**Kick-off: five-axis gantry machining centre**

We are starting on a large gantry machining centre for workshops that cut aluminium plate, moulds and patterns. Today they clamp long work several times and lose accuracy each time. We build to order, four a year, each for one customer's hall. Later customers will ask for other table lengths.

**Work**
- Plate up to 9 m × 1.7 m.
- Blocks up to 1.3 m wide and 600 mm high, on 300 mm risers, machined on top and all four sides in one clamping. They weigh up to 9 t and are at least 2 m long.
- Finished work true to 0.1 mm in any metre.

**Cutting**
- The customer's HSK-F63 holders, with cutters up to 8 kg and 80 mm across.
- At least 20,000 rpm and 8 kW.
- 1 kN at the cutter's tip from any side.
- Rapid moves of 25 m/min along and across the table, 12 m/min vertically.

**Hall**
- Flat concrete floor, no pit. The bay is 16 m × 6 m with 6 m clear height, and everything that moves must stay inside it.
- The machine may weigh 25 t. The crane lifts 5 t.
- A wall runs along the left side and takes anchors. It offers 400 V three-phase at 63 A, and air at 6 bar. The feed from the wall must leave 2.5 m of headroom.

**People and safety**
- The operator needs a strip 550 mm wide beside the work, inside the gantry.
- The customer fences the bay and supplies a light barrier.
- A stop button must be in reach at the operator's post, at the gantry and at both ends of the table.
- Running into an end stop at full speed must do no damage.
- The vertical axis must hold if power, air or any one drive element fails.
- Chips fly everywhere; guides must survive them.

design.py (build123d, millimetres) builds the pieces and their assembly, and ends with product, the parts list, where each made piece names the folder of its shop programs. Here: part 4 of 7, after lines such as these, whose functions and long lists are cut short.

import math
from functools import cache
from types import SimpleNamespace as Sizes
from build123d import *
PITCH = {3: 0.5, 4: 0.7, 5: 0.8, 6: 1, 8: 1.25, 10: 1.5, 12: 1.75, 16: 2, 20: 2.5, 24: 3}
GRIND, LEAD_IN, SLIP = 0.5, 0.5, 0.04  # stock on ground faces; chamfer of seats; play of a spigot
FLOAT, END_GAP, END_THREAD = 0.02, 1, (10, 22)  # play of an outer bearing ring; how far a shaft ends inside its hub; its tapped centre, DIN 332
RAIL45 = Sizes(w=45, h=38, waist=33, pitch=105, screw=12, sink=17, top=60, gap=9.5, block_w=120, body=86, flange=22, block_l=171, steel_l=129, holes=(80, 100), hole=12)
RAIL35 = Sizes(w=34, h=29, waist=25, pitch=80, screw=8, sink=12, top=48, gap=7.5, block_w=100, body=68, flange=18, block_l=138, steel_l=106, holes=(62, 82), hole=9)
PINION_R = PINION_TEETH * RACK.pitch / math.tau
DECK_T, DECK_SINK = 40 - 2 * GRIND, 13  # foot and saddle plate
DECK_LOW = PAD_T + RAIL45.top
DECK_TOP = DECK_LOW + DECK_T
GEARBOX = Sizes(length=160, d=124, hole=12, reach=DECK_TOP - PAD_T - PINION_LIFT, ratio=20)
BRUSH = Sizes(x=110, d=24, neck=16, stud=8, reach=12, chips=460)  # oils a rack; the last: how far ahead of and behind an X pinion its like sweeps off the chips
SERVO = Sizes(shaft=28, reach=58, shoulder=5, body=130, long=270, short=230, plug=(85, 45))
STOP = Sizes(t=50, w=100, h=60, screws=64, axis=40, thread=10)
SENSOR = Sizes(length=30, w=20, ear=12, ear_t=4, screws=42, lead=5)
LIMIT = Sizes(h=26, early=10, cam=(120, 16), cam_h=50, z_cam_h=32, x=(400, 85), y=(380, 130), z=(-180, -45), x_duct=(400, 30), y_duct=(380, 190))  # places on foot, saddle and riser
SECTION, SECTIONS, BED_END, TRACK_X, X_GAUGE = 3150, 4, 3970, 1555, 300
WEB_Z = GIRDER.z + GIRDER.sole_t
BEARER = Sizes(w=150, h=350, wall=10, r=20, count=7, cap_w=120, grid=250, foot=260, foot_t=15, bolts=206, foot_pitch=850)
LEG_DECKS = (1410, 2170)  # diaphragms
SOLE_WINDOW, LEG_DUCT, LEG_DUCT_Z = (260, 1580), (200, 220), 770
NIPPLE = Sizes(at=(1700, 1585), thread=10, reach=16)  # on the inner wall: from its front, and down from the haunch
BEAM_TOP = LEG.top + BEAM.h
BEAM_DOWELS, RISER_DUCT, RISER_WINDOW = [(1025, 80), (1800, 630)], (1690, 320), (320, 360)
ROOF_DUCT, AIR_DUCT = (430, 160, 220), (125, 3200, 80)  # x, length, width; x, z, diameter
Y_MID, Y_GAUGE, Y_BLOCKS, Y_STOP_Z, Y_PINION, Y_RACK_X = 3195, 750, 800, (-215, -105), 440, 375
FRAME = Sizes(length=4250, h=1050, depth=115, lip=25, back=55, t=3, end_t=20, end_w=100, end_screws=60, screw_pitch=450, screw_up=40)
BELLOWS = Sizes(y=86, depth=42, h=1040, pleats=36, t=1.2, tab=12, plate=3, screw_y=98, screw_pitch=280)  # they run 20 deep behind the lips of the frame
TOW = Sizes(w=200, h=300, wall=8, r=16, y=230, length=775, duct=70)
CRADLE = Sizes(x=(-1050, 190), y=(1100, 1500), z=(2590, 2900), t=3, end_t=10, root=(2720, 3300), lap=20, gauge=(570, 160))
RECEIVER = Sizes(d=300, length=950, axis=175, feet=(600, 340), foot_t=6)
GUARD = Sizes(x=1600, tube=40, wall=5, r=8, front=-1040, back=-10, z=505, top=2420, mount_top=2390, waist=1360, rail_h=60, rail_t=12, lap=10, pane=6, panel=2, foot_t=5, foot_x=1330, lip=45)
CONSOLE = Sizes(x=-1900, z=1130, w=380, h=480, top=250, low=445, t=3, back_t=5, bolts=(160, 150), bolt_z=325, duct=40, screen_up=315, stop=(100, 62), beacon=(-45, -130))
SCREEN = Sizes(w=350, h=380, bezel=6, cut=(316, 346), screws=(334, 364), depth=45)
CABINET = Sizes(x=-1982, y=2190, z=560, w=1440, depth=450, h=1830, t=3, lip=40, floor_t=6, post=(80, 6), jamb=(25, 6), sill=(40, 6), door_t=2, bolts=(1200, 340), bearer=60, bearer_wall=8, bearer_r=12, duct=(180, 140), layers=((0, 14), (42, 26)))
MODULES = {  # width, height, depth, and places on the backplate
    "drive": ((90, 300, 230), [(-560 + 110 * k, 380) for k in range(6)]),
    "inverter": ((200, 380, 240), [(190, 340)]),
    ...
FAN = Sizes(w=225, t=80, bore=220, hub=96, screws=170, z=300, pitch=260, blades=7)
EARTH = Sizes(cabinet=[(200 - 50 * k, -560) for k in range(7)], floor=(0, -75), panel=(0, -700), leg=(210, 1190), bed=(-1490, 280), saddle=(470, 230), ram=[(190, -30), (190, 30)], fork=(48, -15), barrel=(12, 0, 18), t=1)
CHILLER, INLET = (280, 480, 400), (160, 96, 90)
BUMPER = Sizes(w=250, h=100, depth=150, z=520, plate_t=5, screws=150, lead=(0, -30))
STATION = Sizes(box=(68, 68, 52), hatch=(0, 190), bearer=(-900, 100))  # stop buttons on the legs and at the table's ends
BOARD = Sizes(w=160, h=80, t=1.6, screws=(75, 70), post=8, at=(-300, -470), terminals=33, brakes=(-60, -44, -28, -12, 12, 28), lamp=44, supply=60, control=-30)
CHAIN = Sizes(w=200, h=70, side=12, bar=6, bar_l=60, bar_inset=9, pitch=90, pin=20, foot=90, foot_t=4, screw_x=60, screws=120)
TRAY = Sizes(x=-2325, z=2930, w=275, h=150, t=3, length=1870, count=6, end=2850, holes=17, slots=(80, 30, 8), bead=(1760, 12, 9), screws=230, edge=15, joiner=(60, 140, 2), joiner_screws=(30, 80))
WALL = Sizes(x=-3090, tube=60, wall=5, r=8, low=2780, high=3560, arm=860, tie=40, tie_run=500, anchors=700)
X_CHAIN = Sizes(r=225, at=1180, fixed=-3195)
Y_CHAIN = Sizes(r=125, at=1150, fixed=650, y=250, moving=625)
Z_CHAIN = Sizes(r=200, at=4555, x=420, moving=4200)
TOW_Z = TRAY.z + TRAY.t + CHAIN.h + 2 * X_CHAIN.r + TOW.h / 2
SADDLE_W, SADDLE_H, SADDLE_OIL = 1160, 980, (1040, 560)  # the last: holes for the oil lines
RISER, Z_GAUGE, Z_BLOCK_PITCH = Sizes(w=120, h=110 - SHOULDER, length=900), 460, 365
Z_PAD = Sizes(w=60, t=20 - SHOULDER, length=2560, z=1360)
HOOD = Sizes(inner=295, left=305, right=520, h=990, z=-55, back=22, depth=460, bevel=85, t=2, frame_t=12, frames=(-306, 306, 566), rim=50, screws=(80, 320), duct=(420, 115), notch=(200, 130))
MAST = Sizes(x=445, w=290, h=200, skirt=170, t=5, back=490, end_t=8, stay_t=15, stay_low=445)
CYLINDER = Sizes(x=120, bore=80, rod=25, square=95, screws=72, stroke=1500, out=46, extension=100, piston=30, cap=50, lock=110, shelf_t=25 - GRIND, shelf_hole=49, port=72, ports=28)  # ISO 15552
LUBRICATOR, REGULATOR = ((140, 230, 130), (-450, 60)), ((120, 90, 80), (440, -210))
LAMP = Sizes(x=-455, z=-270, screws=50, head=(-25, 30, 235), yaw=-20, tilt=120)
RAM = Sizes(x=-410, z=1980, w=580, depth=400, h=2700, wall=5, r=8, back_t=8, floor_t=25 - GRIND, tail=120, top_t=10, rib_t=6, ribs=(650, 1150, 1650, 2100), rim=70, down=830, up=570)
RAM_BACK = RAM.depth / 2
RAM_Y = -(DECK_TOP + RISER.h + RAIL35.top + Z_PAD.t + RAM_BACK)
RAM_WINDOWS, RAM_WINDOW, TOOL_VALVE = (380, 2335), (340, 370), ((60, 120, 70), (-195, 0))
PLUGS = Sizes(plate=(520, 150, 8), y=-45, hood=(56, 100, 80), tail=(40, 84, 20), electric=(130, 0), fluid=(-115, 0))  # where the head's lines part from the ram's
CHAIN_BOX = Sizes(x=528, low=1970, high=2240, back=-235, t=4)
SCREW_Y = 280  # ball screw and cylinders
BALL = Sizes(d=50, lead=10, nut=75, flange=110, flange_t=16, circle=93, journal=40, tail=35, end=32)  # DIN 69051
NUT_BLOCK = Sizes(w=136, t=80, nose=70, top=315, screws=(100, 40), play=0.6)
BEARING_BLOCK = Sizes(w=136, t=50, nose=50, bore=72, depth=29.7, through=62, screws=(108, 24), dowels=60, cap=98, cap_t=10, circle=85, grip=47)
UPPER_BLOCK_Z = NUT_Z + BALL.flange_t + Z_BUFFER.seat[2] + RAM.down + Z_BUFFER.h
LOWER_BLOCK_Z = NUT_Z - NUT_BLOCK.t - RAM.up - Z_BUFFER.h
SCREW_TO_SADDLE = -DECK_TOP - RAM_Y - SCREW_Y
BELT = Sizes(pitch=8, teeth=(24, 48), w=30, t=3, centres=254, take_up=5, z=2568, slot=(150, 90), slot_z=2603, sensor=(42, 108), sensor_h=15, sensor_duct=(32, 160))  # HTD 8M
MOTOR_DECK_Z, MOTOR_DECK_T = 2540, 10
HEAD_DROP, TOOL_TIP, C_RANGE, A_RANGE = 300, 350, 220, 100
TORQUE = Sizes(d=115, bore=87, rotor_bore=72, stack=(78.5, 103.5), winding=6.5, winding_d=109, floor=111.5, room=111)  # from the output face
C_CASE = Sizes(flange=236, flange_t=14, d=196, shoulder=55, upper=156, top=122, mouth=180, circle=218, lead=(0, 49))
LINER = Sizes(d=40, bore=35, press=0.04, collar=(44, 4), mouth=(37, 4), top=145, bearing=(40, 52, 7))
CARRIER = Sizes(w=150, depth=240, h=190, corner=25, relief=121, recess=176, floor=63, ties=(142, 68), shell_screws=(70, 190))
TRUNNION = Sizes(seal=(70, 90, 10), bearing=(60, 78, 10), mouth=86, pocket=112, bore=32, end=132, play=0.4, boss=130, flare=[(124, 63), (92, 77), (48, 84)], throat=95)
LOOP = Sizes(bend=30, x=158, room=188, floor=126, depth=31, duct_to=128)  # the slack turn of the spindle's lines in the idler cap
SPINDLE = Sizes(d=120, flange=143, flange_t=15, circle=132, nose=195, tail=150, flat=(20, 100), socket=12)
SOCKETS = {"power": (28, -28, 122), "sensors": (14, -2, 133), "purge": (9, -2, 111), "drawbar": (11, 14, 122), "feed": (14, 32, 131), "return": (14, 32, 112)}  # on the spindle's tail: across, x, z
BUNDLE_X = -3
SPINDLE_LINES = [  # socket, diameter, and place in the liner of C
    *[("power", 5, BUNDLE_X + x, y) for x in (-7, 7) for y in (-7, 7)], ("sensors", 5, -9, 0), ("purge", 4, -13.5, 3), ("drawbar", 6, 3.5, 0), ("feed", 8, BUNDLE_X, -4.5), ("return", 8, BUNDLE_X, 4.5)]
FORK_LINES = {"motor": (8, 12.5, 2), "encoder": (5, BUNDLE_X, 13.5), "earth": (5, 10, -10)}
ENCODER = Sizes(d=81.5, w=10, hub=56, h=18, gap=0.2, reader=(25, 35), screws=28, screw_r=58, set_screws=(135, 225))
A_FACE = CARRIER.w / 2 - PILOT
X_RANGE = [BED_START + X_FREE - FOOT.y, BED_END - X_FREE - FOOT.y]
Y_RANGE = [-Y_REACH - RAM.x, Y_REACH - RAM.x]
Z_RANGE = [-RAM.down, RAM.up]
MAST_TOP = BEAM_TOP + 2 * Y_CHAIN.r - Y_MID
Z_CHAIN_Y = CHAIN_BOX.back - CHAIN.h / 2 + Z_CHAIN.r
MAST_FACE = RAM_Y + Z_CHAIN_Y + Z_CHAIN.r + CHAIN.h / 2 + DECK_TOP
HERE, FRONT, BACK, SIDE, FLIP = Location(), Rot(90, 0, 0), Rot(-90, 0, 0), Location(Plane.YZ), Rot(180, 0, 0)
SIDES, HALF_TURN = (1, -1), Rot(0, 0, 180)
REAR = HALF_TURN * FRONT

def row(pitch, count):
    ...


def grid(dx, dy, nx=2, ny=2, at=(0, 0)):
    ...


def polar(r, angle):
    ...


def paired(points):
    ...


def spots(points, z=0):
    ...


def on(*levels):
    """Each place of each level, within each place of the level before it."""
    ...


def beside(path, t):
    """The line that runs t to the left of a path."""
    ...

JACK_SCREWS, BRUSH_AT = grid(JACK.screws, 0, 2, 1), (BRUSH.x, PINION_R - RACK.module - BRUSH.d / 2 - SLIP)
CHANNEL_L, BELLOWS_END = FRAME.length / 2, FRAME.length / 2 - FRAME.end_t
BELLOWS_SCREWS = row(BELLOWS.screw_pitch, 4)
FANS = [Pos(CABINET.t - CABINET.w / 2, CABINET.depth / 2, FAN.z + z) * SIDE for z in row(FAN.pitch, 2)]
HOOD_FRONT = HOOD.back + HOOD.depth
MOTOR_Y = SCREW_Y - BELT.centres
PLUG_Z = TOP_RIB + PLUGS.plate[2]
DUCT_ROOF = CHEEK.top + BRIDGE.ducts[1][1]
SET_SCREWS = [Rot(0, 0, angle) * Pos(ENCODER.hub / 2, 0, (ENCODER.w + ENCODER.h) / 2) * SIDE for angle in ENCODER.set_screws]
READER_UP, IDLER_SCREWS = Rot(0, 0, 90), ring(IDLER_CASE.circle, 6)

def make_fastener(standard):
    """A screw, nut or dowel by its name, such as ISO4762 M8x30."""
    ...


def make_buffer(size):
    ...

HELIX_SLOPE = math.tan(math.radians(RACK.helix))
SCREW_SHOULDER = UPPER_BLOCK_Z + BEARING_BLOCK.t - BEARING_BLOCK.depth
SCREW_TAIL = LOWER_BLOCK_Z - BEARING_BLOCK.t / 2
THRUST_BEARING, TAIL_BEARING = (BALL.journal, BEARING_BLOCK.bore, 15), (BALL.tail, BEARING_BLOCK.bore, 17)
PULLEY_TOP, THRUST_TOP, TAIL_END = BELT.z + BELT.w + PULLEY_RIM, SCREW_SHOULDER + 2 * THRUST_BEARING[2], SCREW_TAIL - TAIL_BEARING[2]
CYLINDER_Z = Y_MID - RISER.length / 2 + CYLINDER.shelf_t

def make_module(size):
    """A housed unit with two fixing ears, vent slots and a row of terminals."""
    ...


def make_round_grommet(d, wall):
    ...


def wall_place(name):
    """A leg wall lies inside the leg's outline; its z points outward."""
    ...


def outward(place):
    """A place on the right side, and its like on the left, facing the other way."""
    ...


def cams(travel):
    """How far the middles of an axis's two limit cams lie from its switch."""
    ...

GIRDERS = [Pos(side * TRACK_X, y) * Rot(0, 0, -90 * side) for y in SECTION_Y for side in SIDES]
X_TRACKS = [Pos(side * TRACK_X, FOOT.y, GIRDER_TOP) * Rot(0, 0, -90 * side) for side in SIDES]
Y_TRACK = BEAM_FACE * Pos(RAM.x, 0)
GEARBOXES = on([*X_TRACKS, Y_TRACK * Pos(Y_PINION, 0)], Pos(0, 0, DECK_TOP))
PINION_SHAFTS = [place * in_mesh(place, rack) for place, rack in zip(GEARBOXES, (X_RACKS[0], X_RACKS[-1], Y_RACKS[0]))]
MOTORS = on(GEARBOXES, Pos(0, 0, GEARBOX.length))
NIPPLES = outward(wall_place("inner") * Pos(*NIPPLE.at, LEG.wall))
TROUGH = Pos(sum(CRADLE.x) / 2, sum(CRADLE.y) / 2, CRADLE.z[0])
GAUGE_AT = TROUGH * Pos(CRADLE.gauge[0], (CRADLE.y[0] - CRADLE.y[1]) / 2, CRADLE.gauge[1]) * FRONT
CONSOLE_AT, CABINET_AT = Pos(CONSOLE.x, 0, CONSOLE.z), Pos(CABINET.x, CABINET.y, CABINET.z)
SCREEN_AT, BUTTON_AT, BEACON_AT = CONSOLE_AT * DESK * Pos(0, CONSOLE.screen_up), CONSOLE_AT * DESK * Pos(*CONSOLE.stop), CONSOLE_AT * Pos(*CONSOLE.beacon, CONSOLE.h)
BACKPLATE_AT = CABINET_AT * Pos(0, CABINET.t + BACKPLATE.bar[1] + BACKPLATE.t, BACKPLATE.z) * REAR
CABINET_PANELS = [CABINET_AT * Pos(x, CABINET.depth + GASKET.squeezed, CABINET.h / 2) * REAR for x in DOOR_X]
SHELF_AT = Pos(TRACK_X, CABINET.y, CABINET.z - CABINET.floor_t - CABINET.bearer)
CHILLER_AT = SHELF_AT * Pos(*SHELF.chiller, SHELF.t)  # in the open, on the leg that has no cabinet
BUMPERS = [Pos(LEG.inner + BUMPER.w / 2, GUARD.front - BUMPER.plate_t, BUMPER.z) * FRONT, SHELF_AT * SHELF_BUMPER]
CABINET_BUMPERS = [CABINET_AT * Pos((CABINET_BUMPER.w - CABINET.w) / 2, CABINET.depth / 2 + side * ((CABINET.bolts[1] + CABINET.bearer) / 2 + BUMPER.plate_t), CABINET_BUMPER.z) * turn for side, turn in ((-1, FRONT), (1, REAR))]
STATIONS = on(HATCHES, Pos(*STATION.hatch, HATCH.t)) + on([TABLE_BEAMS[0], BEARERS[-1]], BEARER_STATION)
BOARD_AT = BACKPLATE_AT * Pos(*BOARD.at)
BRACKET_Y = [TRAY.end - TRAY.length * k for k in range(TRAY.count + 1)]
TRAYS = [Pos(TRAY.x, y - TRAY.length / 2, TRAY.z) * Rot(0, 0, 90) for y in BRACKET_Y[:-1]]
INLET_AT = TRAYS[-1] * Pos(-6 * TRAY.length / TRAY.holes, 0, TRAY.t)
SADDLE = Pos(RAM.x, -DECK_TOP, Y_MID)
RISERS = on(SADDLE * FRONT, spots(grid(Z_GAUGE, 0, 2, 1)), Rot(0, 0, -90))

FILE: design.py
LIMIT_SWITCHES = [X_TRACKS[1] * Pos(*LIMIT.x, DECK_LOW) * FLIP, Y_TRACK * Pos(*LIMIT.y, DECK_LOW) * HALF_TURN * FLIP, RISERS[1] * Pos(*LIMIT.z, RISER.h)]
LIMIT_CAMS = on(X_TRACKS[1] * Pos(*LIMIT.x), spots(cams(X_RANGE))) + on(Y_TRACK * Pos(*LIMIT.y), spots(cams(Y_RANGE)))
Z_CAMS = on(LIMIT_SWITCHES[2], spots(cams(Z_RANGE), RAIL35.top + Z_PAD.t), FLIP)
CYLINDERS = on(Pos(RAM.x, RAM_Y), spots(paired([(CYLINDER.x, SCREW_Y)])))
NUT_AT = SADDLE * Pos(0, -SCREW_TO_SADDLE, NUT_BLOCK.top)
MAST_AT, LAMP_AT = SADDLE * Pos(MAST.x, 0, MAST_TOP), SADDLE * Pos(LAMP.x, -HOOD_FRONT, LAMP.z) * FRONT
end_plate = lambda x, side: Pos(x, -BELLOWS.y, Y_MID) * Rot(0, 90 * side, 0)
FIXED_ENDS, MOVING_ENDS = [end_plate(side * BELLOWS_END, -side) for side in SIDES], [end_plate(RAM.x + side * SADDLE_W / 2, side) for side in SIDES]
END_PLATE_SCREWS = [Pos(x, BELLOWS.y - BELLOWS.screw_y, BELLOWS.plate) for x in BELLOWS_SCREWS]
BELLOWS_POSTS = [Pos(side * BELLOWS_END, -FRAME.depth / 2, Y_MID) * HALF_TURN * Rot(0, -90 * side, 0) for side in SIDES]
BELLOWS_L = [BELLOWS_END - side * RAM.x - SADDLE_W / 2 - 2 * BELLOWS.plate for side in SIDES]
RAM_AT = Pos(RAM.x, RAM_Y, RAM.z)
RAM_REAR = RAM_AT * Pos(0, RAM_BACK) * REAR
Z_RAILS = on(RAM_REAR, spots(grid(Z_GAUGE, 0, 2, 1, (0, Z_PAD.z)), Z_PAD.t), Rot(0, 0, 90))
SCREW_AT = RAM_AT * Pos(0, SCREW_Y)
BEARING_BLOCKS = [SCREW_AT * Pos(0, 0, UPPER_BLOCK_Z), SCREW_AT * Pos(0, 0, LOWER_BLOCK_Z) * Rot(0, 180, 0)]
THRUST_PLACES = [SCREW_AT * Pos(0, 0, SCREW_SHOULDER + k * THRUST_BEARING[2]) for k in range(2)]
Z_MOTOR = RAM_AT * Pos(0, MOTOR_Y, MOTOR_DECK_Z) * FLIP
BEARING_PADS = on(BEARING_BLOCKS, Pos(0, RAM_BACK - SCREW_Y, BEARING_BLOCK.t / 2) * BACK)
BEARING_CAPS = [SCREW_AT * Pos(0, 0, THRUST_TOP), BEARING_BLOCKS[1] * Pos(0, 0, BEARING_BLOCK.t)]
SHAFT_ENDS = on(PINION_SHAFTS, Pos(0, 0, -GEARBOX.reach) * FLIP) + [SCREW_AT * Pos(0, 0, PULLEY_TOP), SCREW_AT * Pos(0, 0, TAIL_END) * FLIP, RAM_AT * Pos(0, MOTOR_Y, PULLEY_TOP)]
PLUG_PLATE, BELT_SENSOR = RAM_AT * Pos(0, PLUGS.y, PLUG_Z), RAM_AT * Pos(*BELT.sensor, MOTOR_DECK_Z + MOTOR_DECK_T)
VALVE_AT, CONNECTORS = PLUG_PLATE * Pos(*TOOL_VALVE[1]), on(PLUG_PLATE, spots([PLUGS.electric, PLUGS.fluid]))
HEAD = RAM_AT * Pos(0, 0, -HEAD_DROP)
DRIVE_SIDE, IDLER_SIDE = HEAD * SIDE, HEAD * HALF_TURN * SIDE
C_UNIT, A_UNIT = RAM_AT, DRIVE_SIDE * Pos(0, 0, A_FACE)
C_READER, A_READER = C_UNIT * Pos(0, 0, C_CASE.top), IDLER_SIDE * Pos(0, 0, TRUNNION.pocket) * READER_UP
ENCODER_RINGS = on([C_READER, A_READER], Pos(0, 0, LEAD_IN))
CARRIER_ENDS = on(HEAD, [HERE, FLIP], Pos(0, 0, CARRIER.h / 2))
EARTH_STUDS = {  # the body that carries each, and its place; the face under a lug is masked from the paint
    **{k: ("portal", place) for k, place in enumerate(on(BACKPLATE_AT, spots(EARTH.cabinet)))},
    "cabinet": ("portal", CABINET_AT * Pos(0, CABINET.depth / 2) * Pos(*EARTH.floor)),
    "switch panel": ("portal", CABINET_PANELS[0] * Pos(*EARTH.panel) * FLIP),
    "panel": ("portal", CABINET_PANELS[1] * Pos(*EARTH.panel) * FLIP),
    "leg": ("portal", outward(wall_place("inner") * Pos(*EARTH.leg))[1] * FLIP),
    "saddle": ("saddle", SADDLE * FRONT * Pos(*EARTH.saddle)),
    "ram": ("ram", PLUG_PLATE * Pos(*EARTH.ram[0])),
    "head": ("ram", PLUG_PLATE * Pos(*EARTH.ram[1])),
    "fork": ("fork", HEAD * Pos(*EARTH.fork, DUCT_ROOF) * FLIP),
    "bed": ("bed", GIRDERS[1] * Pos(*EARTH.bed, WEB_Z)),
    "tray": ("bed", TRAYS[-1] * Pos((TRAY.joiner_screws[0] - TRAY.length) / 2, TRAY.t - TRAY.w / 2, (TRAY.h + TRAY.joiner_screws[1]) / 2) * BACK),
}
EARTHED, STUDS = ", ".join(body for body, _ in EARTH_STUDS.values()), [place for _, place in EARTH_STUDS.values()]
EARTH_NUTS = [EARTH_STUDS[name][1] * Pos(0, 0, -t) * FLIP for name, t in (("switch panel", CABINET.door_t), ("panel", CABINET.door_t), ("tray", TRAY.t))]
CHAINS = {  # place of the loop, then its radius and the lengths of the fixed and the moving run
    "X": (Pos(TRAY.x, X_CHAIN.at, TRAY.z + TRAY.t + CHAIN.h / 2 + X_CHAIN.r) * SIDE, X_CHAIN.r, X_CHAIN.at - X_CHAIN.fixed, X_CHAIN.at - TOW.y - CHAIN.screw_x),
    "Y": (Pos(Y_CHAIN.at, Y_CHAIN.y, BEAM_TOP + CHAIN.h / 2 + Y_CHAIN.r) * FRONT, Y_CHAIN.r, Y_CHAIN.at - Y_CHAIN.fixed, Y_CHAIN.at - RAM.x - Y_CHAIN.moving),
    "Z": (Pos(RAM.x + Z_CHAIN.x, RAM_Y + Z_CHAIN_Y, Z_CHAIN.at) * SIDE * Rot(0, 0, 90), Z_CHAIN.r, Z_CHAIN.at - Y_MID - MAST_TOP, Z_CHAIN.at - Z_CHAIN.moving),
}
ANCHOR = {axis: at * Pos(-fixed, -r) for axis, (at, r, fixed, _) in CHAINS.items()}
TOWED = {axis: at * Pos(-moving, r) * (FLIP if axis == "X" else HERE) for axis, (at, r, _, moving) in CHAINS.items()}

# ---- Parts list
STEEL, SHEET, ALLOY, SHAFTING = "structural steel S355", "mild steel S235", "aluminium 6061-T6", "alloy steel 42CrMo4"
RED, BLACK, YELLOW, GREY, PALE, GREEN, OILED = "#c4242b paint", "#17181a paint", "#efd20e paint", "#6f8494 paint", "#aaa3a0 paint", "#6fa39a paint", "blackened steel"
PIECES, BODIES, COPIES = {}, {"bed": []}, {}


def lot(name, body, shape, places, **entry):
    """The placed copies of a piece, entered in the parts list. body: one for all copies, or several that share them evenly."""
    places, bodies = on(places), body.split(", ")
    PIECES[name] = entry
    for k, place in enumerate(places):
        COPIES[f"{name}-{k + 1}"] = place * shape
        BODIES.setdefault(bodies[k * len(bodies) // len(places)], []).append(f"{name}-{k + 1}")
    return [COPIES[copy] for copy in each(name)]


def made(name, body, material, finish, shape, places):
    return lot(name, body, shape, places, folder=name.lower().replace(" ", "_"), material=material, finish=finish)


def fixing(name, body, standard, places, **more):
    return lot(name, body, make_fastener(standard), places, bought=standard, **more)


def bought(name, body, sold_as, finish, kg, shape, places, material="steel", **more):
    return lot(name, body, shape, places, bought=sold_as, material=material, finish=finish, grams=round(1000 * kg, 1), **more)

def module(name, kind, sold_as, kg):
    size, places = MODULES[kind]
    return bought(name, "portal", sold_as, "grey plastic", kg, make_module(size), on(BACKPLATE_AT, spots(places)))


def grommet(name, d, wall, place):
    return bought(name, "portal", f"rubber grommet for a {d} mm hole in a {wall} mm wall", "black rubber", d / 2000, make_round_grommet(d, wall), place * Pos(0, 0, -wall / 2), "rubber EPDM")


def buffers(name, body, size, joules, kg, stops):
    sold_as = f"cellular polyurethane buffer {size.d} x {size.h} on an M{size.stud} stud, {joules} J"
    return bought(name, body, sold_as, "black rubber", kg, make_buffer(size), on(stops, Pos(STOP.t / 2, 0, STOP.axis) * SIDE), "polyurethane rubber", threads=threads(ORIGIN, size.stud, 0, -size.reach, True))


def threads(points, d, z0, z1, male=False, pitch=None):
    return [{"male": male, "d": d, "pitch": pitch or PITCH[d], "from": [x, y, z0], "to": [x, y, z1]} for x, y in points]


def end_thread(z, way):
    return threads(ORIGIN, END_THREAD[0], z, z + way * END_THREAD[1])


def each(*names):
    return [copy for name in names for copy in COPIES if name in (copy, copy.rpartition("-")[0])]


def share(k, of, *names):
    """The k-th of so many equal shares of each piece's copies."""
    return [copy for copies in map(each, names) for copy in copies[k * len(copies) // of:(k + 1) * len(copies) // of]]


def at(place, *point):
    return (place * Pos(*point or (0, 0, 0))).position


def xyz(v):
    return [round(c, 3) for c in v]


GUIDE45, GUIDE35 = "profile rail and carriage 45, long flanged, preloaded, 94.5 kN", "profile rail and carriage 35, long flanged, preloaded, 60.2 kN"
RACK_SET = "helical rack and pinion set, module 3, 20 teeth, hardened and ground"
PLANETARY = "planetary gearbox 140, 20 to 1, 360 N m, 600 N m peak, 1250 N m at an emergency stop, splined shaft DIN 5480 W40 x 2 x 18"
SERVO15, SERVO10 = (f"AC servo motor {torque} N m, {peak} N m peak, 3000 rpm, 400 V, with spring-applied brake 22 N m and absolute encoder" for torque, peak in ((15, 30), (10, 25)))
BALL_SCREW = f"ball screw and nut 50 x 10, thread {SCREW_SHOULDER - SCREW_TAIL:.0f} long, 59 kN"
AIR_CYLINDER = f"ISO 15552 air cylinder 80 x {CYLINDER.stroke}, 2720 N pull at 6 bar, with spring-applied rod lock 5000 N, rod {CYLINDER.extension} longer than standard, rod thread M20 x 1.5 x 48, breather in the upper port"
REDUCER, TORQUE_MOTOR = "strain wave reducer, hollow unit 40 high torque, 160 to 1, 382 N m, 841 N m peak, bore 46", "frameless torque motor 115 x 25, bore 72, 4.3 N m, 12 N m peak, 400 V, potted winding, Hall sensors"
HOLDING_BRAKE = "hollow permanent-magnet power-off brake 3 N m, 24 V 12 W, armature riveted to its flexure"
RING_ENCODER = "absolute multi-turn magnetic ring encoder 81.5 on a set-screw hub, with read head, 18 bit, self-calibrating, 24 V"
MOTOR_SPINDLE = "cartridge motor spindle 120, 10 kW, 9 N m, 24000 rpm, 400 V, HSK-F63, liquid cooled, with drawbar and sensors"
THRUST, TAIL = "sealed angular contact thrust ball bearing 40 x 72 x 15, greased for life", "sealed ball bearing 35 x 72 x 17"
IDLER, STEADY = "sealed deep groove ball bearing 61812, 60 x 78 x 10", "sealed deep groove ball bearing 61808, 40 x 52 x 7"
PANEL_PC, E_STOP, FLOODLIGHT = "panel PC with touch screen, 24 V 40 W", "latching mushroom stop button for a 22 mm hole, two opening contacts, 24 V", "work floodlight 24 V 30 W"
STOP_STATION = "emergency stop station with fixing ears, 40 mm latching head, two opening contacts, 24 V"
WAY_COVER = f"pleated way-cover bellows {BELLOWS.h} high, {BELLOWS.pleats} stiffened pleats, 2820 open"
DRAG_CHAIN = "cable drag chain 200 x 70 with steel end brackets"
STEEL_CHAIN = "steel cable drag chain 200 x 70 with end brackets, cambered, self-supporting over 6 m with 5 kg a metre"  # X's upper run is 5.1 m at most
ORIGIN = [(0, 0)]
BLOCK_THREADS = threads(grid(*RAIL45.holes), RAIL45.hole, RAIL45.top, RAIL45.top - RAIL45.flange)
SET_THREADS = [{"male": False, "d": 4, "pitch": PITCH[4], "from": xyz(at(place)), "to": xyz(at(place, 0, 0, (LINER.d - ENCODER.hub) / 2))} for place in SET_SCREWS]
PINIONS, ROTORS, CASES, SPINNERS = "right pinion, left pinion, Y pinion", "right rotor, left rotor, Y rotor", "ram, fork", "C rotor, A rotor"
SHAFTS, DECKS = PINIONS + ", Z screw, Z screw, Z rotor", "portal, portal, saddle"
UNITS = [C_UNIT, A_UNIT]


# ---- Cables
def run(body, corners, d):
    """Points along straight runs, with a bend of over three diameters at each corner."""
    corners = [Vector(c) for c in corners]
    ways = [(b - a).normalized() for a, b in zip(corners, corners[1:])]
    points = [(corners[0], ways[0])]
    for corner, a, b in zip(corners[1:], ways, ways[1:]):
        lead = max(3.2 * d * math.tan(math.radians(a.get_angle(b)) / 2), d)
        points += [(corner - a * lead, a), (corner + b * lead, b)]
    return [[body, xyz(p), xyz(way)] for p, way in [*points, (corners[-1], ways[-1])]]


def through_chain(axis, fixed_body, moving_body, lane):
    place, r, fixed, moving = CHAINS[axis]
    stations = [(fixed_body, -fixed, -r, 0), (fixed_body, 0, -r, 0), (fixed_body, r, 0, 90), (moving_body, 0, r, 180), (moving_body, -moving, r, 180)]
    return [[body, xyz(at(place, x, y, lane)), xyz(at(place, *polar(1, way)) - at(place))] for body, x, y, way in stations]


def cable(d, finish, *parts):
    return {"d": d, "finish": finish, "through": [point for part in parts for point in part]}


def terminal(kind, k=0, shift=0):
    """Down from a cabinet unit's terminals, and out in front of the units."""
    (_, h, depth), places = MODULES[kind]
    x, y = places[k][0] + shift, places[k][1] - h / 2
    return [at(BACKPLATE_AT, x, y, 0.7 * depth), at(BACKPLATE_AT, x, y - 90, 0.7 * depth), at(BACKPLATE_AT, x, y - 90, WIRING_PLANE)]


def socket(kind, k, x, y):
    """Out from the front of a cabinet unit."""
    (_, _, depth), places = MODULES[kind]
    return [at(BACKPLATE_AT * Pos(*places[k]), x, y, z) for z in (depth, WIRING_PLANE - 25)]


def over_plate(at, h, x, y, height):
    """Up from a unit of the height h on the plug plate, in the ram's frame."""
    return [(at[0] + x, PLUGS.y + at[1] + y, PLUG_Z + z) for z in (h, height)]


def valve_port(x, y, height):
    return over_plate(TOOL_VALVE[1], TOOL_VALVE[0][2], x, y, height)


def plug_pin(which, x, y, height):
    return over_plate(which, PLUGS.hood[2], x, y, height)


def ram_lug(k, height):
    return over_plate(EARTH.ram[k], EARTH.barrel[2], *EARTH.barrel[:2], height)


def by_window(x, end):
    """In through the ram's upper window."""
    return [(x, 40 - RAM_BACK, end[1][2]), *end[::-1]]


def sensor_lead(place, length, x=0):
    return [at(place, x, SENSOR.w / 2 + y, SENSOR.lead) for y in (length, 0)]


def leg_station(k, x=0):
    return [at(STATIONS[k], x, 0, z) for z in (-100, 0)]


def table_station(k, x):
    """Down from a stop station at the table to the floor; the far line clears the bed tube, the near one stays under the table."""
    out = at(STATIONS[k], x, -200, 110 if k == 3 else 40)
    return [*[at(STATIONS[k], x, y, STATION.box[2] / 2) for y in (-STATION.box[1] / 2, -100)], out, (out.X, out.Y, ON_FLOOR)]


def up_wall(y, shift):
    """Along the floor to the hall's wall, up it, and into the open end of the tray to the inlet."""
    end, x, corner = at(INLET_AT, -INLET[0] / 2, shift, CHAIN.h / 2), WALL.x + ON_FLOOR, BRACKET_Y[-1] - 80 + shift
    return [(x, y, ON_FLOOR), (x, corner, ON_FLOOR), (x, corner, end.Z), (end.X, corner, end.Z), end]


def board_terminal(x, side=1):
    return [at(BOARD_AT, x, side * BOARD.terminals, z) for z in (BOARD.post + BOARD.t, WIRING_PLANE)]


def earth_lug(name, height):
    x, y, top = EARTH.barrel
    return [at(EARTH_STUDS[name][1], x, y, z) for z in (top, height)]


def into_leg(start, lane, layer=0):
    """From a terminal through the cabinet's duct into the left leg, and over its motor."""
    x, y, z = lane - TRACK_X, start[-1].Y, LEG_DUCT_Z + layer
    return [*start, (start[-1].X, y, 1060), (x, y, 1000), (x, y, z), (x, 1600, z), (x, 1150, z + 230)]


def up_leg(side, x, y, z):
    return [(side * x, y, LEG_DECKS[0] - 100), (side * x, y, z)]


def to_right_leg(start, lane, y):
    """From the cabinet up the left leg, along the beam and down the right leg."""
    return [*into_leg(start, lane, UPPER_LAYER), *up_leg(-1, RISER_DUCT[0], y, TRUNK_Z), *up_leg(1, RISER_DUCT[0], y, TRUNK_Z)[::-1]]


def from_chiller(lane):
    """Into the right leg, and over its motor."""
    x = TRACK_X + lane
    return [(x, at(CHILLER_AT).Y - CHILLER[1] / 2, LEG_DUCT_Z), (x, 1600, LEG_DUCT_Z), (x, 1150, LEG_DUCT_Z + 230)]


def servo_plug(motor, length):
    return [at(motor, 0, SERVO.plug[0] + 70, length - SERVO.plug[1]), at(motor, 0, SERVO.plug[0], length - SERVO.plug[1])]


def to_saddle(start, lane, d):
    """From the receiver, the chiller or a terminal in the cabinet, along the beam and through the Y chain."""
    y, z = Y_CHAIN.y + lane, BEAM_TOP + CHAIN.h / 2
    if start == "receiver":
        source = [*from_receiver(lane / 4), (AIR_DUCT[0], y, AIR_DUCT[1] + lane / 4), (ROOF_DUCT[0], y, AIR_DUCT[1] + lane / 4)]
    else:
        side, first = (1, from_chiller(lane)) if start == "chiller" else (-1, into_leg(start, lane))
        source = [*first, *up_leg(side, RISER_DUCT[0], y, TRUNK_Z), (ROOF_DUCT[0], y, TRUNK_Z)]
    return run("portal", [*source, (ROOF_DUCT[0], y, z), (Y_CHAIN.fixed - CHAIN.foot, y, z)], d) + through_chain("Y", "portal", "saddle", -lane)


def from_receiver(shift):
    port = at(TROUGH, RECEIVER.length / 2, shift, CRADLE.t + RECEIVER.axis)
    return [port, (AIR_DUCT[0], port.Y, port.Z), (AIR_DUCT[0], port.Y, AIR_DUCT[1] + shift)]


def in_mast(lane, d, *onward):
    x, y, z = Z_CHAIN.x + lane, Y_CHAIN.y + DECK_TOP + lane, MAST_TOP + CHAIN.h / 2
    corners = [(Y_CHAIN.moving - 50, y, z), (x, y, z), (x, y, MAST_DUCT_Z), *onward]
    return run("saddle", [c if isinstance(c, Vector) else at(SADDLE, *c) for c in corners], d)


def to_hood(start, lane, d, finish, *onward):
    x, y = Z_CHAIN.x + lane, -HOOD.duct[1]
    return cable(d, finish, to_saddle(start, lane, d), in_mast(lane, d, (x, y, MAST_DUCT_Z), (x, y, 330), *onward))


def to_ram(start, lane, d, finish, onward, *further):
    x, y, z = Z_CHAIN.x + lane, Z_CHAIN_Y - Z_CHAIN.r, CHAIN_BOX.low + 90 - lane
    mast = in_mast(lane, d, (x, MAST_FACE - CHAIN.h / 2, MAST_DUCT_Z), (x, MAST_FACE - CHAIN.h / 2, MAST_TOP - 50))
    corners = [(x, y, Z_CHAIN.moving - RAM.z - 30), (x, y, z), (onward[0][0], y, z), (onward[0][0], y, onward[0][2]), *onward]
    return cable(d, finish, to_saddle(start, lane, d), mast, through_chain("Z", "saddle", "ram", lane), run("ram", [at(RAM_AT, *c) for c in corners], d), *further)


def from_plug(which, pin, d, x, y, z=330):
    """A line of the head hangs from the plug plate. Those to the fork are torsion lines: over their 2.1 m, C twists them by 105 degrees a metre."""
    return run("ram", [at(RAM_AT, *c) for c in (*over_plate(which, -PLUGS.tail[2], *pin, -200), (x, y, 600), (x, y, z))], d)


def to_fork(name, finish, way, *onward):
    """Down the liner of the C axis and on along a way (x, z) in the fork."""
    d, x, y = FORK_LINES[name]
    corners = [(u, y, z) for u, z in beside([(0, OVER_LINER), *way], x)]
    return cable(d, finish, from_plug(PLUGS.electric, (x, 2 * y), d, x, y), run("fork", [at(HEAD, *c) for c in (*corners, *onward)], d))


def bundle(corners):
    """Places along the middle of a bundle that runs without twist, z onward, from its corners (x, y, z, radius of the bend)."""
    points = [Vector(corner[:3]) for corner in corners]
    ways = [(b - a).normalized() for a, b in zip(points, points[1:])]
    places = [Location(Plane(points[0], (1, 0, 0), ways[0]))]
    for point, (*_, r), a, b in zip(points[1:], corners[1:], ways, ways[1:]):
        angle, normal = a.get_angle(b), a.cross(b).normalized()
        start = point - a * r * math.tan(math.radians(angle) / 2)
        centre, straight = start + normal.cross(a) * r, start - places[-1].position
        first = Pos(straight) * places[-1]
        places += [first] * (straight.length > 1) + [Pos(centre) * Location((0, 0, 0), tuple(normal), angle * part) * Pos(-centre) * first for part in (0.5, 1)]
    return [*places, Pos(points[-1] - places[-1].position) * places[-1]]


def spindle_way():
    """Down the idler cheek, once round its cap, through the trunnion, round the spindle and up behind it.
    The lines lie loose for 0.65 m from the cheek's duct to the carrier; the turn winds and unwinds with A, and no line twists more than 155 degrees a metre."""
    bend, x = LOOP.bend, -LOOP.x
    r = bend * (1 + math.sqrt(2))
    entry = math.degrees(math.asin(bend / (bend + r)))
    step = (315 - entry) / 4
    corner = lambda angle, half, radius: (x, *polar(r / math.cos(math.radians(half)), 90 - angle), radius)
    turn = [corner(0, entry, bend), *[corner(entry + (k + 0.5) * step, step / 2, r) for k in range(4)], corner(0, 45, bend)]
    down = [(BUNDLE_X, OVER_LINER), (BUNDLE_X, 242), (-112, 215), (-112, 160), (x, 110)]
    return bundle([*[(u, 0, z, bend) for u, z in down], *turn, *[(u, y, 0, bend) for u, y in ((x, 0), (-77, 0), (-66, 43), (0, 93))], (0, 93, 80, 0)])


def spindle_lines(finishes):
    way, lines = spindle_way(), []
    for name, d, x, y in SPINDLE_LINES:
        places = on(way, Pos(x - BUNDLE_X, -y))
        carried = lambda place: place.position.X > -TRUNNION.pocket and place.position.Z < CARRIER.h / 2
        through = [["carrier" if carried(place) else "fork", xyz(at(HEAD * place)), xyz(Plane(place).z_dir)] for place in places[:-1]]
        end, (_, u, z) = places[-1].position, SOCKETS[name]
        if name == "power":
            u, z = u + (x - BUNDLE_X) / 2, z + y / 2
        fan = [end, (end.X, end.Y, 108), (u, 48, z), (u, SPINDLE.flat[0] + SPINDLE.socket, z)]
        plug = PLUGS.electric if name in finishes else PLUGS.fluid
        lines.append(cable(d, finishes.get(name, "blue plastic"), from_plug(plug, (x, 2 * y), d, x, y), through, run("carrier", [at(HEAD, *c) for c in fan], d)))
    return lines


def oil_lines():
    """From the lubricator to the ball nut, and from carriage to carriage and on to the Y rack's brush; each has its metering valve."""
    (w, h, _), (x, z) = LUBRICATOR
    behind, ahead, hole_x = DECK_T + 12, -RISER.h - 10, -SADDLE_OIL[0] / 2
    left, right = row(Z_GAUGE, 2)
    near, far, top = RAIL35.block_l / 2, Z_BLOCK_PITCH - RAIL35.block_l / 2, Z_BLOCK_PITCH + RAIL35.block_l / 2
    nut_z, over = NUT_BLOCK.top + BALL.flange_t / 2, RISER.length / 2 + 20
    lines = [[(x - 55, -40, z + s * h / 2), (x - 55, -40, s * 230), *[(hole_x, y, s * SADDLE_OIL[1] / 2) for y in (-40, behind)], *[(u, behind, s * Y_GAUGE / 2) for u in (hole_x, -(Y_BLOCKS + RAIL45.block_l) / 2)]] for s in SIDES]
    lines += [[(u, behind, s * Y_GAUGE / 2) for u in row(Y_BLOCKS - RAIL45.block_l, 2)] for s in SIDES]
    lines += [[(x + w / 2, ahead, z + up), (left, ahead, z + up), (left, ahead, end)] for up, end in ((90, far), (50, near))]
    lines += [[(u, ahead, s * near), (u, ahead, s * far)] for u, s in ((left, -1), (right, -1), (right, 1))]
    lines += [[(left, ahead, top), (left, ahead, over), (left, -8, over), (right, -8, over), (right, ahead, over), (right, ahead, top)]]
    lines += [[(x + 30, -14, z + h / 2), (x + 30, -14, over), (-110, -14, over), (-110, -14, nut_z), (0, -14, nut_z), (0, BALL.flange / 2 - SCREW_TO_SADDLE, nut_z)]]
    lines += [[((Y_BLOCKS + RAIL45.block_l) / 2, behind, Y_GAUGE / 2), *[(Y_PINION + BRUSH.x, behind, v) for v in (Y_GAUGE / 2, BRUSH_AT[1] + BRUSH.neck / 2)]]]
    return [cable(4, "black plastic", run("saddle", [at(SADDLE, *corner) for corner in line], 4)) for line in lines]


def brush_line(nipple, track):
    """From a leg's nipple through its foot to the X rack's brush."""
    x, y = LIMIT.x_duct[0] - 6, LIMIT.x_duct[1]
    under = [(x, y, 300), (x, y, DECK_LOW - 12), (2 * BRUSH.x, BRUSH_AT[1], DECK_LOW - 12), (BRUSH.x + BRUSH.neck / 2, BRUSH_AT[1], DECK_LOW - 12)]
    inside = at(nipple, 0, 0, -60)
    return cable(4, "black plastic", run("portal", [at(nipple, 0, 0, -NIPPLE.reach), inside, (inside.X, at(track, x, y).Y, inside.Z), *[at(track, *c) for c in under]], 4))


def jumper(d, a, b, finish="black rubber", body="portal"):
    return cable(d, finish, run(body, [*a, *b[::-1]], d))


def in_ram(d, a, b, finish):
    return jumper(d, *([at(RAM_AT, *c) for c in end] for end in (a, b)), finish, "ram")


def make_cables():
    power, signal, hose, earth, safety = "orange rubber", "grey rubber", "blue plastic", "green rubber", "yellow rubber"
    tow = lambda x: [(TRAY.x + x, TOW.y, TOW_Z - TOW.h / 2 - CHAIN.h / 2), (TRAY.x + x, 20, TOW_Z - TOW.h / 2 - CHAIN.h / 2), (TRAY.x + x, 20, TOW_Z), (TRAY.x + x, TOW.y - x, TOW_Z), (-2080, TOW.y - x, TOW_Z - 70)]
    in_tray = lambda x, d: run("bed", [at(INLET_AT, INLET[0] / 2, -x, CHAIN.h / 2), at(ANCHOR["X"], -CHAIN.foot, 0, x)], d) + through_chain("X", "bed", "portal", x)
    (_, regulator_h, _), (regulator_x, regulator_z) = REGULATOR
    (_, oiler_h, _), (oiler_x, oiler_z) = LUBRICATOR
    drives = [("drive", k) for k in range(6)] + [("inverter", 0)]
    port_y, port_z = CYLINDER.port - SCREW_TO_SADDLE, CYLINDER_Z - Y_MID - 20
    ports = ((6, CYLINDER.ports / 2, CYLINDER.lock / 2), (8, -CYLINDER.ports / 2, CYLINDER.lock + CYLINDER.cap / 2))
    cylinder_ports = [(d, side * CYLINDER.x + x, port_z + z) for side in SIDES for d, x, z in ports]
    bumper_lead = lambda k, length: [at(BUMPERS[k], *BUMPER.lead, z) for z in (0, -length)]
    bed_stud = earth_lug("bed", 45)
    to_console = lambda x: [(CONSOLE.x + x, 250, 1330), (CONSOLE.x + x, 250, CONSOLE.z + CONSOLE.bolt_z), (CONSOLE.x + x, -100, CONSOLE.z + CONSOLE.bolt_z)]
    return [
        cable(25, "red rubber", in_tray(-9, 25), run("portal", [*tow(-9), *up_leg(-1, 1790, TOW.y + 9, TOW_Z - 70)[::-1], *into_leg(terminal("isolator"), -50, UPPER_LAYER)[::-1]], 25)),
        cable(12, hose, in_tray(13, 12), run("portal", [*tow(13), (-1400, TOW.y - 13, TOW_Z - 70), (AIR_DUCT[0], 500, AIR_DUCT[1]), *from_receiver(0)[::-1]], 12)),
        cable(7, "black rubber", in_tray(24, 7), run("portal", [*tow(24), *up_leg(-1, 1750, TOW.y - 24, TOW_Z - 70)[::-1], *into_leg(socket("safety", 0, 0, 42), 70, UPPER_LAYER)[::-1]], 7)),
        cable(12, power, run("portal", [*to_right_leg(terminal("drive", 0), 0, 420), *servo_plug(MOTORS[0], SERVO.long)], 12)),
        cable(12, power, run("portal", [*into_leg(terminal("drive", 1), -25, UPPER_LAYER)[:-1], *servo_plug(MOTORS[1], SERVO.long)], 12)),
        cable(9, signal, run("portal", [*into_leg(terminal("controller"), 25, UPPER_LAYER), *to_console(-7), at(SCREEN_AT, -7, 0, -100), at(SCREEN_AT, -7, 0, -SCREEN.depth)], 9)),
        cable(7, safety, run("portal", [*into_leg(terminal("safety"), 50, UPPER_LAYER), *to_console(7), at(BUTTON_AT, 0, 0, -65), at(BUTTON_AT, 0, 0, -35)], 7)),
        cable(5, "black rubber", run("portal", [at(BEACON_AT, 0, 0, -13), at(BEACON_AT, 0, 0, -90), at(SCREEN_AT, -45, 100, -80), at(SCREEN_AT, -45, 100, -SCREEN.depth)], 5)),
        cable(7, safety, run("portal", [*to_right_leg(socket("safety", 0, -14, 42), 38, 400), *leg_station(0)], 7)),
        cable(7, safety, run("portal", [*into_leg(socket("safety", 0, 14, 42), -72, UPPER_LAYER), *leg_station(1)], 7)),
        cable(5, safety, run("portal", [*bumper_lead(0, 100 - GUARD.front), (1800, 600, 1000), *leg_station(0, -8)], 5)),
        cable(5, safety, run("portal", [*bumper_lead(1, 40), *[at(SHELF_AT, -40, y, z) for y, z in ((470, -90), (-40, -90), (-40, 220), (-700, 220))], *leg_station(0, 8)], 5)),
        cable(5, safety, run("portal", [at(place, x, BUMPER.lead[1], 0) for place, x in zip(CABINET_BUMPERS, (-3, 3))], 5)),
        cable(5, safety, run("portal", [*[at(CABINET_BUMPERS[0], 3, y, z) for y, z in ((BUMPER.lead[1], 0), (BUMPER.lead[1], -60), (-76, -60))], *[(-1640, y, z) for y, z in ((2270, 404), (2150, 404), (2150, 714), (1490, 714))], *leg_station(1, -8)], 5)),
        jumper(7, table_station(3, -20), table_station(2, -20), safety, "bed"),
        cable(7, safety, run("bed", [*table_station(2, 20), *up_wall(table_station(2, 20)[-1][1], -10)], 7)),
        cable(4, safety, run("portal", [*into_leg(socket("safety", 0, -14, 22), 60, UPPER_LAYER)[:-1], at(X_TRACKS[1], *LIMIT.x_duct, 400), *sensor_lead(LIMIT_SWITCHES[0], LIMIT.x[1] - LIMIT.x_duct[1] - SENSOR.w / 2)], 4)),
        to_hood(socket("safety", 0, -5, 22), -71.5, 4, safety, (LIMIT.y_duct[0], -HOOD.duct[1], LIMIT.y_duct[1]), *sensor_lead(LIMIT_SWITCHES[1], LIMIT.y_duct[1] - LIMIT.y[1] - SENSOR.w / 2)),
        to_hood(socket("safety", 0, 5, 22), -82.5, 4, safety, *[at(LIMIT_SWITCHES[2], 0, y, 2 * SENSOR.lead) for y in (150, 85)], *sensor_lead(LIMIT_SWITCHES[2], 55)),
        to_hood(socket("safety", 0, 14, 22), 68.5, 4, safety, (552, -120, 100), (552, -120, -110), (460, -60, -135), (460, -60, regulator_z + regulator_h / 2)),
        to_ram(socket("safety", 0, 0, 11), 12, 4, safety, [(*BELT.sensor_duct, PLUG_Z + 100), *[point - at(RAM_AT) for point in sensor_lead(BELT_SENSOR, BELT.sensor_duct[1] - BELT.sensor[1] - SENSOR.w / 2, BELT.sensor_duct[0] - BELT.sensor[0])]]),
        to_hood(terminal("drive", 2), 77, 12, power, *servo_plug(MOTORS[2], SERVO.short)),
        to_hood(board_terminal(BOARD.lamp), -77, 6, "black rubber", (335, -100, -300), (335, -12, -420), (335, -12, -505), (LAMP.x, -12, -505), (LAMP.x, -12, LAMP.z), at(LAMP_AT)),
        to_hood("receiver", -63, 12, hose, (345, -110, -70), (400, -40, -125), (400, -40, regulator_z + regulator_h / 2)),
        to_hood(terminal("controller", 0, -50), 42, 5, signal, (545, -110, 100), (545, -110, -100), (480, -40, -130), (480, -40, regulator_z + regulator_h / 2)),
        to_hood(terminal("controller", 0, -75), -15, 5, signal, (325, -100, -300), (325, -12, -420), (325, -12, -515), (oiler_x + 40, -12, -515), (oiler_x + 40, -12, oiler_z - oiler_h / 2)),
        *oil_lines(),
        *map(brush_line, NIPPLES, X_TRACKS),
        *[cable(d, hose, run("saddle", [at(SADDLE, u, port_y, v) for u, v in ((regulator_x + shift, regulator_z - regulator_h / 2), (regulator_x + shift, low), (x, low), (x, z))], d))
          for (d, x, z), shift, low in zip(cylinder_ports, row(25, 4), (-468, -478, -487, -496))],
        jumper(4, [at(GAUGE_AT, 0, 0, z) for z in (-13, -160)], [at(TROUGH, RECEIVER.length / 2 + x, -40, CRADLE.gauge[1]) for x in (0, 40)], hose),
        to_ram(terminal("drive", 3), -49, 12, power, [(0, MOTOR_Y - SERVO.plug[0], MOTOR_DECK_Z - SERVO.long + SERVO.plug[1])]),
        *[to_ram(start, lane, d, finish, plug_pin(PLUGS.electric, x, y, 130)[::-1]) for start, lane, d, finish, x, y in (
            (terminal("drive", 4), -35, 8, power, 12, 10), (terminal("drive", 4, 25), -21, 5, signal, 20, 25), (terminal("drive", 5), -7, 8, power, -4, 10),
            (terminal("drive", 5, 25), 7, 5, signal, 4, 25), (terminal("inverter"), 21, 13, power, -17, -25))],
        *[to_ram("chiller", lane, 8, hose, plug_pin(PLUGS.fluid, x, -30, 120)[::-1]) for lane, x in ((35, 12), (49, -12))],
        to_ram("receiver", 63, 6, hose, by_window(-158, valve_port(-15, -30, 100))),
        to_ram(terminal("controller", 0, -100), 56, 5, signal, by_window(-146, valve_port(15, -30, 100))),
        *[in_ram(d, valve_port(0, y, 110), plug_pin(PLUGS.fluid, 0, y, 110), hose) for d, y in ((6, 5), (4, 30))],
        cable(8, power, from_plug(PLUGS.electric, (10, 34), 8, *C_CASE.lead, TORQUE.stack[1] + TORQUE.winding)),
        cable(5, signal, from_plug(PLUGS.electric, (14, -34), 5, 50, 0, C_CASE.top + ENCODER.w)),
        to_fork("motor", power, [(0, 232), (110, 212), (110, 150)], (160, 2, 100), (160, 2, TORQUE.d / 2)),
        to_fork("encoder", signal, [(0, 242), (-114, 215), (-114, ENCODER.d / 2 + ENCODER.gap + ENCODER.reader[0])]),
        *spindle_lines({"power": power, "sensors": signal}),
        jumper(7, terminal("isolator", 0, 40), earth_lug(0, WIRING_PLANE), earth),
        to_ram(earth_lug(1, WIRING_PLANE), -27, 5, earth, by_window(160, ram_lug(0, 100))),
        to_hood(earth_lug(2, WIRING_PLANE), 1, 5, earth, *earth_lug("saddle", HOOD.duct[1])[::-1]),
        jumper(5, into_leg(earth_lug(3, WIRING_PLANE), 79, UPPER_LAYER), earth_lug("leg", 100), earth),
        *[jumper(5, earth_lug(k, 100), earth_lug(name, 100), earth) for k, name in enumerate(("switch panel", "cabinet", "panel"), 4)],
        in_ram(5, ram_lug(1, 110), plug_pin(PLUGS.electric, 15, 40, 110), earth),
        to_fork("earth", earth, [(0, 222)], *[(EARTH.fork[0] + EARTH.barrel[0], EARTH.fork[1], z) for z in (222, DUCT_ROOF - EARTH.barrel[2])]),
        cable(7, earth, run("bed", [*bed_stud, bed_stud[1] - (80, 0, 0), (bed_stud[1].X - 160, bed_stud[1].Y, ON_FLOOR), *up_wall(bed_stud[1].Y, 10)], 7)),
        jumper(7, earth_lug("tray", 100), [at(INLET_AT, -INLET[0] / 2 - x, -35, CHAIN.h / 2) for x in (0, 50)], earth, "bed"),
        *[jumper(5, socket("breakers", 0, 80 + 15 * k, 0), [at(CABINET_AT * fan, 0, 0, z) for z in (FAN.t, FAN.t + 40)]) for k, fan in enumerate(FANS)],
        jumper(8, to_right_leg(socket("breakers", 0, -60, 0), 13, 440), from_chiller(75)),
        jumper(14, terminal("isolator", 0, -40), terminal("filter", 0, 30)),
        jumper(14, terminal("filter", 0, -30), socket("breakers", 0, -90, 0)),
        jumper(12, terminal("breakers"), terminal("inverter", 0, 40)),
        jumper(12, terminal("breakers", 0, -40), terminal("drive", 5, -25)),
        *[jumper(10, terminal("drive", k + 1, -36), terminal("drive", k, -20)) for k in range(5)],
        jumper(8, terminal("inverter", 0, 80), terminal("resistor")),
        jumper(8, terminal("breakers", 0, -80), terminal("supply", 0, 30)),
        jumper(6, terminal("safety", 0, -14), board_terminal(BOARD.supply, -1)),
        jumper(10, terminal("supply", 0, -20), socket("breakers", 0, 20, 0)),
        jumper(6, socket("breakers", 0, 40, 0), terminal("controller", 0, 100)),
        jumper(6, socket("breakers", 0, 60, 0), terminal("safety", 0, 14)),
        jumper(5, socket("safety", 0, -12, -5), socket("controller", 0, 120, -5)),
        *[jumper(6, socket(*a, 12, y), socket(*b, -12, y)) for first, y in (("controller", -5), ("safety", -20)) for a, b in zip([(first, 0), *drives], drives)],
        jumper(7, terminal("controller", 0, 50), board_terminal(BOARD.control, -1)),
        *[jumper(5, board_terminal(x), terminal("drive", k, 38)) for k, x in enumerate(BOARD.brakes)],
    ]


WIRING_PLANE, TRUNK_Z, MAST_DUCT_Z, ON_FLOOR = 300, 3300, MAST_TOP - 148, 4
UPPER_LAYER, OVER_LINER = CABINET.layers[1][0], HEAD_DROP + LINER.top + 10

# ---- Joining and order
ABOVE, BELOW, AHEAD, BEHIND, RIGHT, LEFT = (0, 0, 1), (0, 0, -1), (0, -1, 0), (0, 1, 0), (1, 0, 0), (-1, 0, 0)


@cache
def bounds(copy):
    return COPIES[copy].bounding_box(optimal=False)


def meet(a, b, gap=0.6):
    near = all(p - gap <= s and r - gap <= q for p, q, r, s in zip(bounds(a).min, bounds(a).max, bounds(b).min, bounds(b).max))
    return near and COPIES[a].distance_to(COPIES[b]) < gap


def join(how, name, *others):
    """Each copy of a piece is joined to those of the others that it lies against."""
    return [[a, b, how] for a in each(name) for b in each(*others) if meet(a, b)]


def along(copy, sign=1):
    return xyz(Plane(COPIES[copy].location).z_dir * sign)


def put(way, travel, *names):
    """One step for each copy or group; with no way, each comes in along its own z."""
    return [{"put": [copy], "from": list(way or along(copy)), "travel": travel} for name in names for copy in each(name) or [name]]


def drive(*names, travel=70, onward=lambda p: ()):
    """Screws, nuts and pins go in along their axes, those of one way in one step. onward: the further moves, from a place inside a box to its opening."""
    steps = {}
    for copy in each(*names):
        steps.setdefault((copy.rpartition("-")[0], tuple(along(copy, travel)), *onward(at(COPIES[copy].location))), []).append(copy)
    return [{"put": copies, "path": [list(move) for move in path]} for (_, *path), copies in steps.items()]


def unit(way, travel, *names):
    return [{"put": each(*names), "from": list(way), "travel": travel}]


def group(name, way, travel, first, *steps, **more):
    """Built aside, then brought in."""
    return [{"group": name, "steps": [{"put": each(*first)}, *(s for step in steps for s in step)]}, {"put": ["@" + name], "from": list(way), "travel": travel, **more}]


def earth_studs(*studs):
    return [f"{name}-{list(EARTH_STUDS).index(stud) + 1}" for name in ("Earth lug", "Toothed washer", "Earth screw") for stud in studs]


def limit_switch(k):
    return put(None, 50, f"Limit switch-{k + 1}") + drive(*share(k, 4, "Sensor screw"))


def stop_station(k):
    return unit(along(f"Stop station-{k + 1}"), 60, *share(k, 4, "Stop station", "Station head")) + drive(*share(k, 4, "Station screw"))

def bed_order():
    steps, cam = [], {1: ["Limit cam-1"], 2 * SECTIONS - 1: ["Limit cam-2"]}
    for s in range(SECTIONS):
        girder = lambda k, way: group(f"girder {k + 1}", way, 400, share(k, 8, "Girder sole"), put(ABOVE, 300, *share(k, 8, "Girder rib", "Girder web", "Girder gusset", "Girder end", "Girder top", "X rail pad"), f"Rack seat-{k + 1}", *cam.get(k, [])))
        frame = girder(2 * s, RIGHT) + put(LEFT, 400, *share(s, SECTIONS, "Cross member")) + girder(2 * s + 1, LEFT) + drive(*share(s, SECTIONS, "Jack nut"))
        frame += unit(BELOW, 120, *share(s, SECTIONS, "Leveller")) + drive(*share(s, SECTIONS, "Leveller nut"))
        steps += [{"group": f"bed section {s + 1}", "steps": frame}, *put(BEHIND, 300, f"@bed section {s + 1}")]
    steps += drive("Splice dowel", "Splice bolt", "Splice nut", *earth_studs("bed"))
    feet = each("Bearer foot")
    for k in range(BEARER.count):
        steps += group(f"bearer {k + 1}", ABOVE, 400, [f"Bearer-{k + 1}"], put(ABOVE, 50, f"Bearer cap-{k + 1}"), put(BELOW, 50, *feet[3 * k:3 * k + 3]))
    for k in range(3):
        steps += group(f"table beam {k + 1}", ABOVE, 400, [f"Table beam-{k + 1}"], put(BELOW, 50, *feet[3 * BEARER.count + 2 * k:][:2]))
    steps += drive("Bearer screw") + stop_station(2) + stop_station(3) + put(ABOVE, 100, "Near table plate", "Far table plate", "X rail", "Short X rail", "End X rail")
    return steps + rack_order("X rack") + drive("Table screw", "X rail screw", "X rack screw", "X rack dowel") + put(ABOVE, 50, "Rail cover strip") + put(ABOVE, 100, "Grating", "Near end grating", "Far end grating") + drive("Grating screw")


def rack_order(name):
    return [{"put": [copy], "from": xyz((at(COPIES[copy].location, HELIX_SLOPE, 0, 1) - at(COPIES[copy].location)).normalized()), "travel": 100} for copy in each(name)]


def shaft_end(k):
    return drive(f"End washer-{k}", f"End screw-{k}")


def rack_drive_order(k, motor, way):
    back = [-c for c in way]
    gearbox = group(f"rack drive {k + 1}", way, 110, share(k, 3, "Gearbox", "Gearbox output", "Gearbox input"), put(back, 50, f"Pinion-{k + 1}"), shaft_end(k + 1), lead=-math.tau * PINION_R / HELIX_SLOPE, at=xyz(at(GEARBOXES[k])))
    jack = put(way, 110, f"Jack lug-{k + 1}") + drive(*share(k, 3, "Jack lug screw", "Jack screw"))  # the mesh is set before the gearbox is screwed tight
    return gearbox + jack + drive(*share(k, 3, "Gearbox washer", "Gearbox screw")) + unit(way, 80, *motor) + drive(*share(k, 3, "Servo screw"))
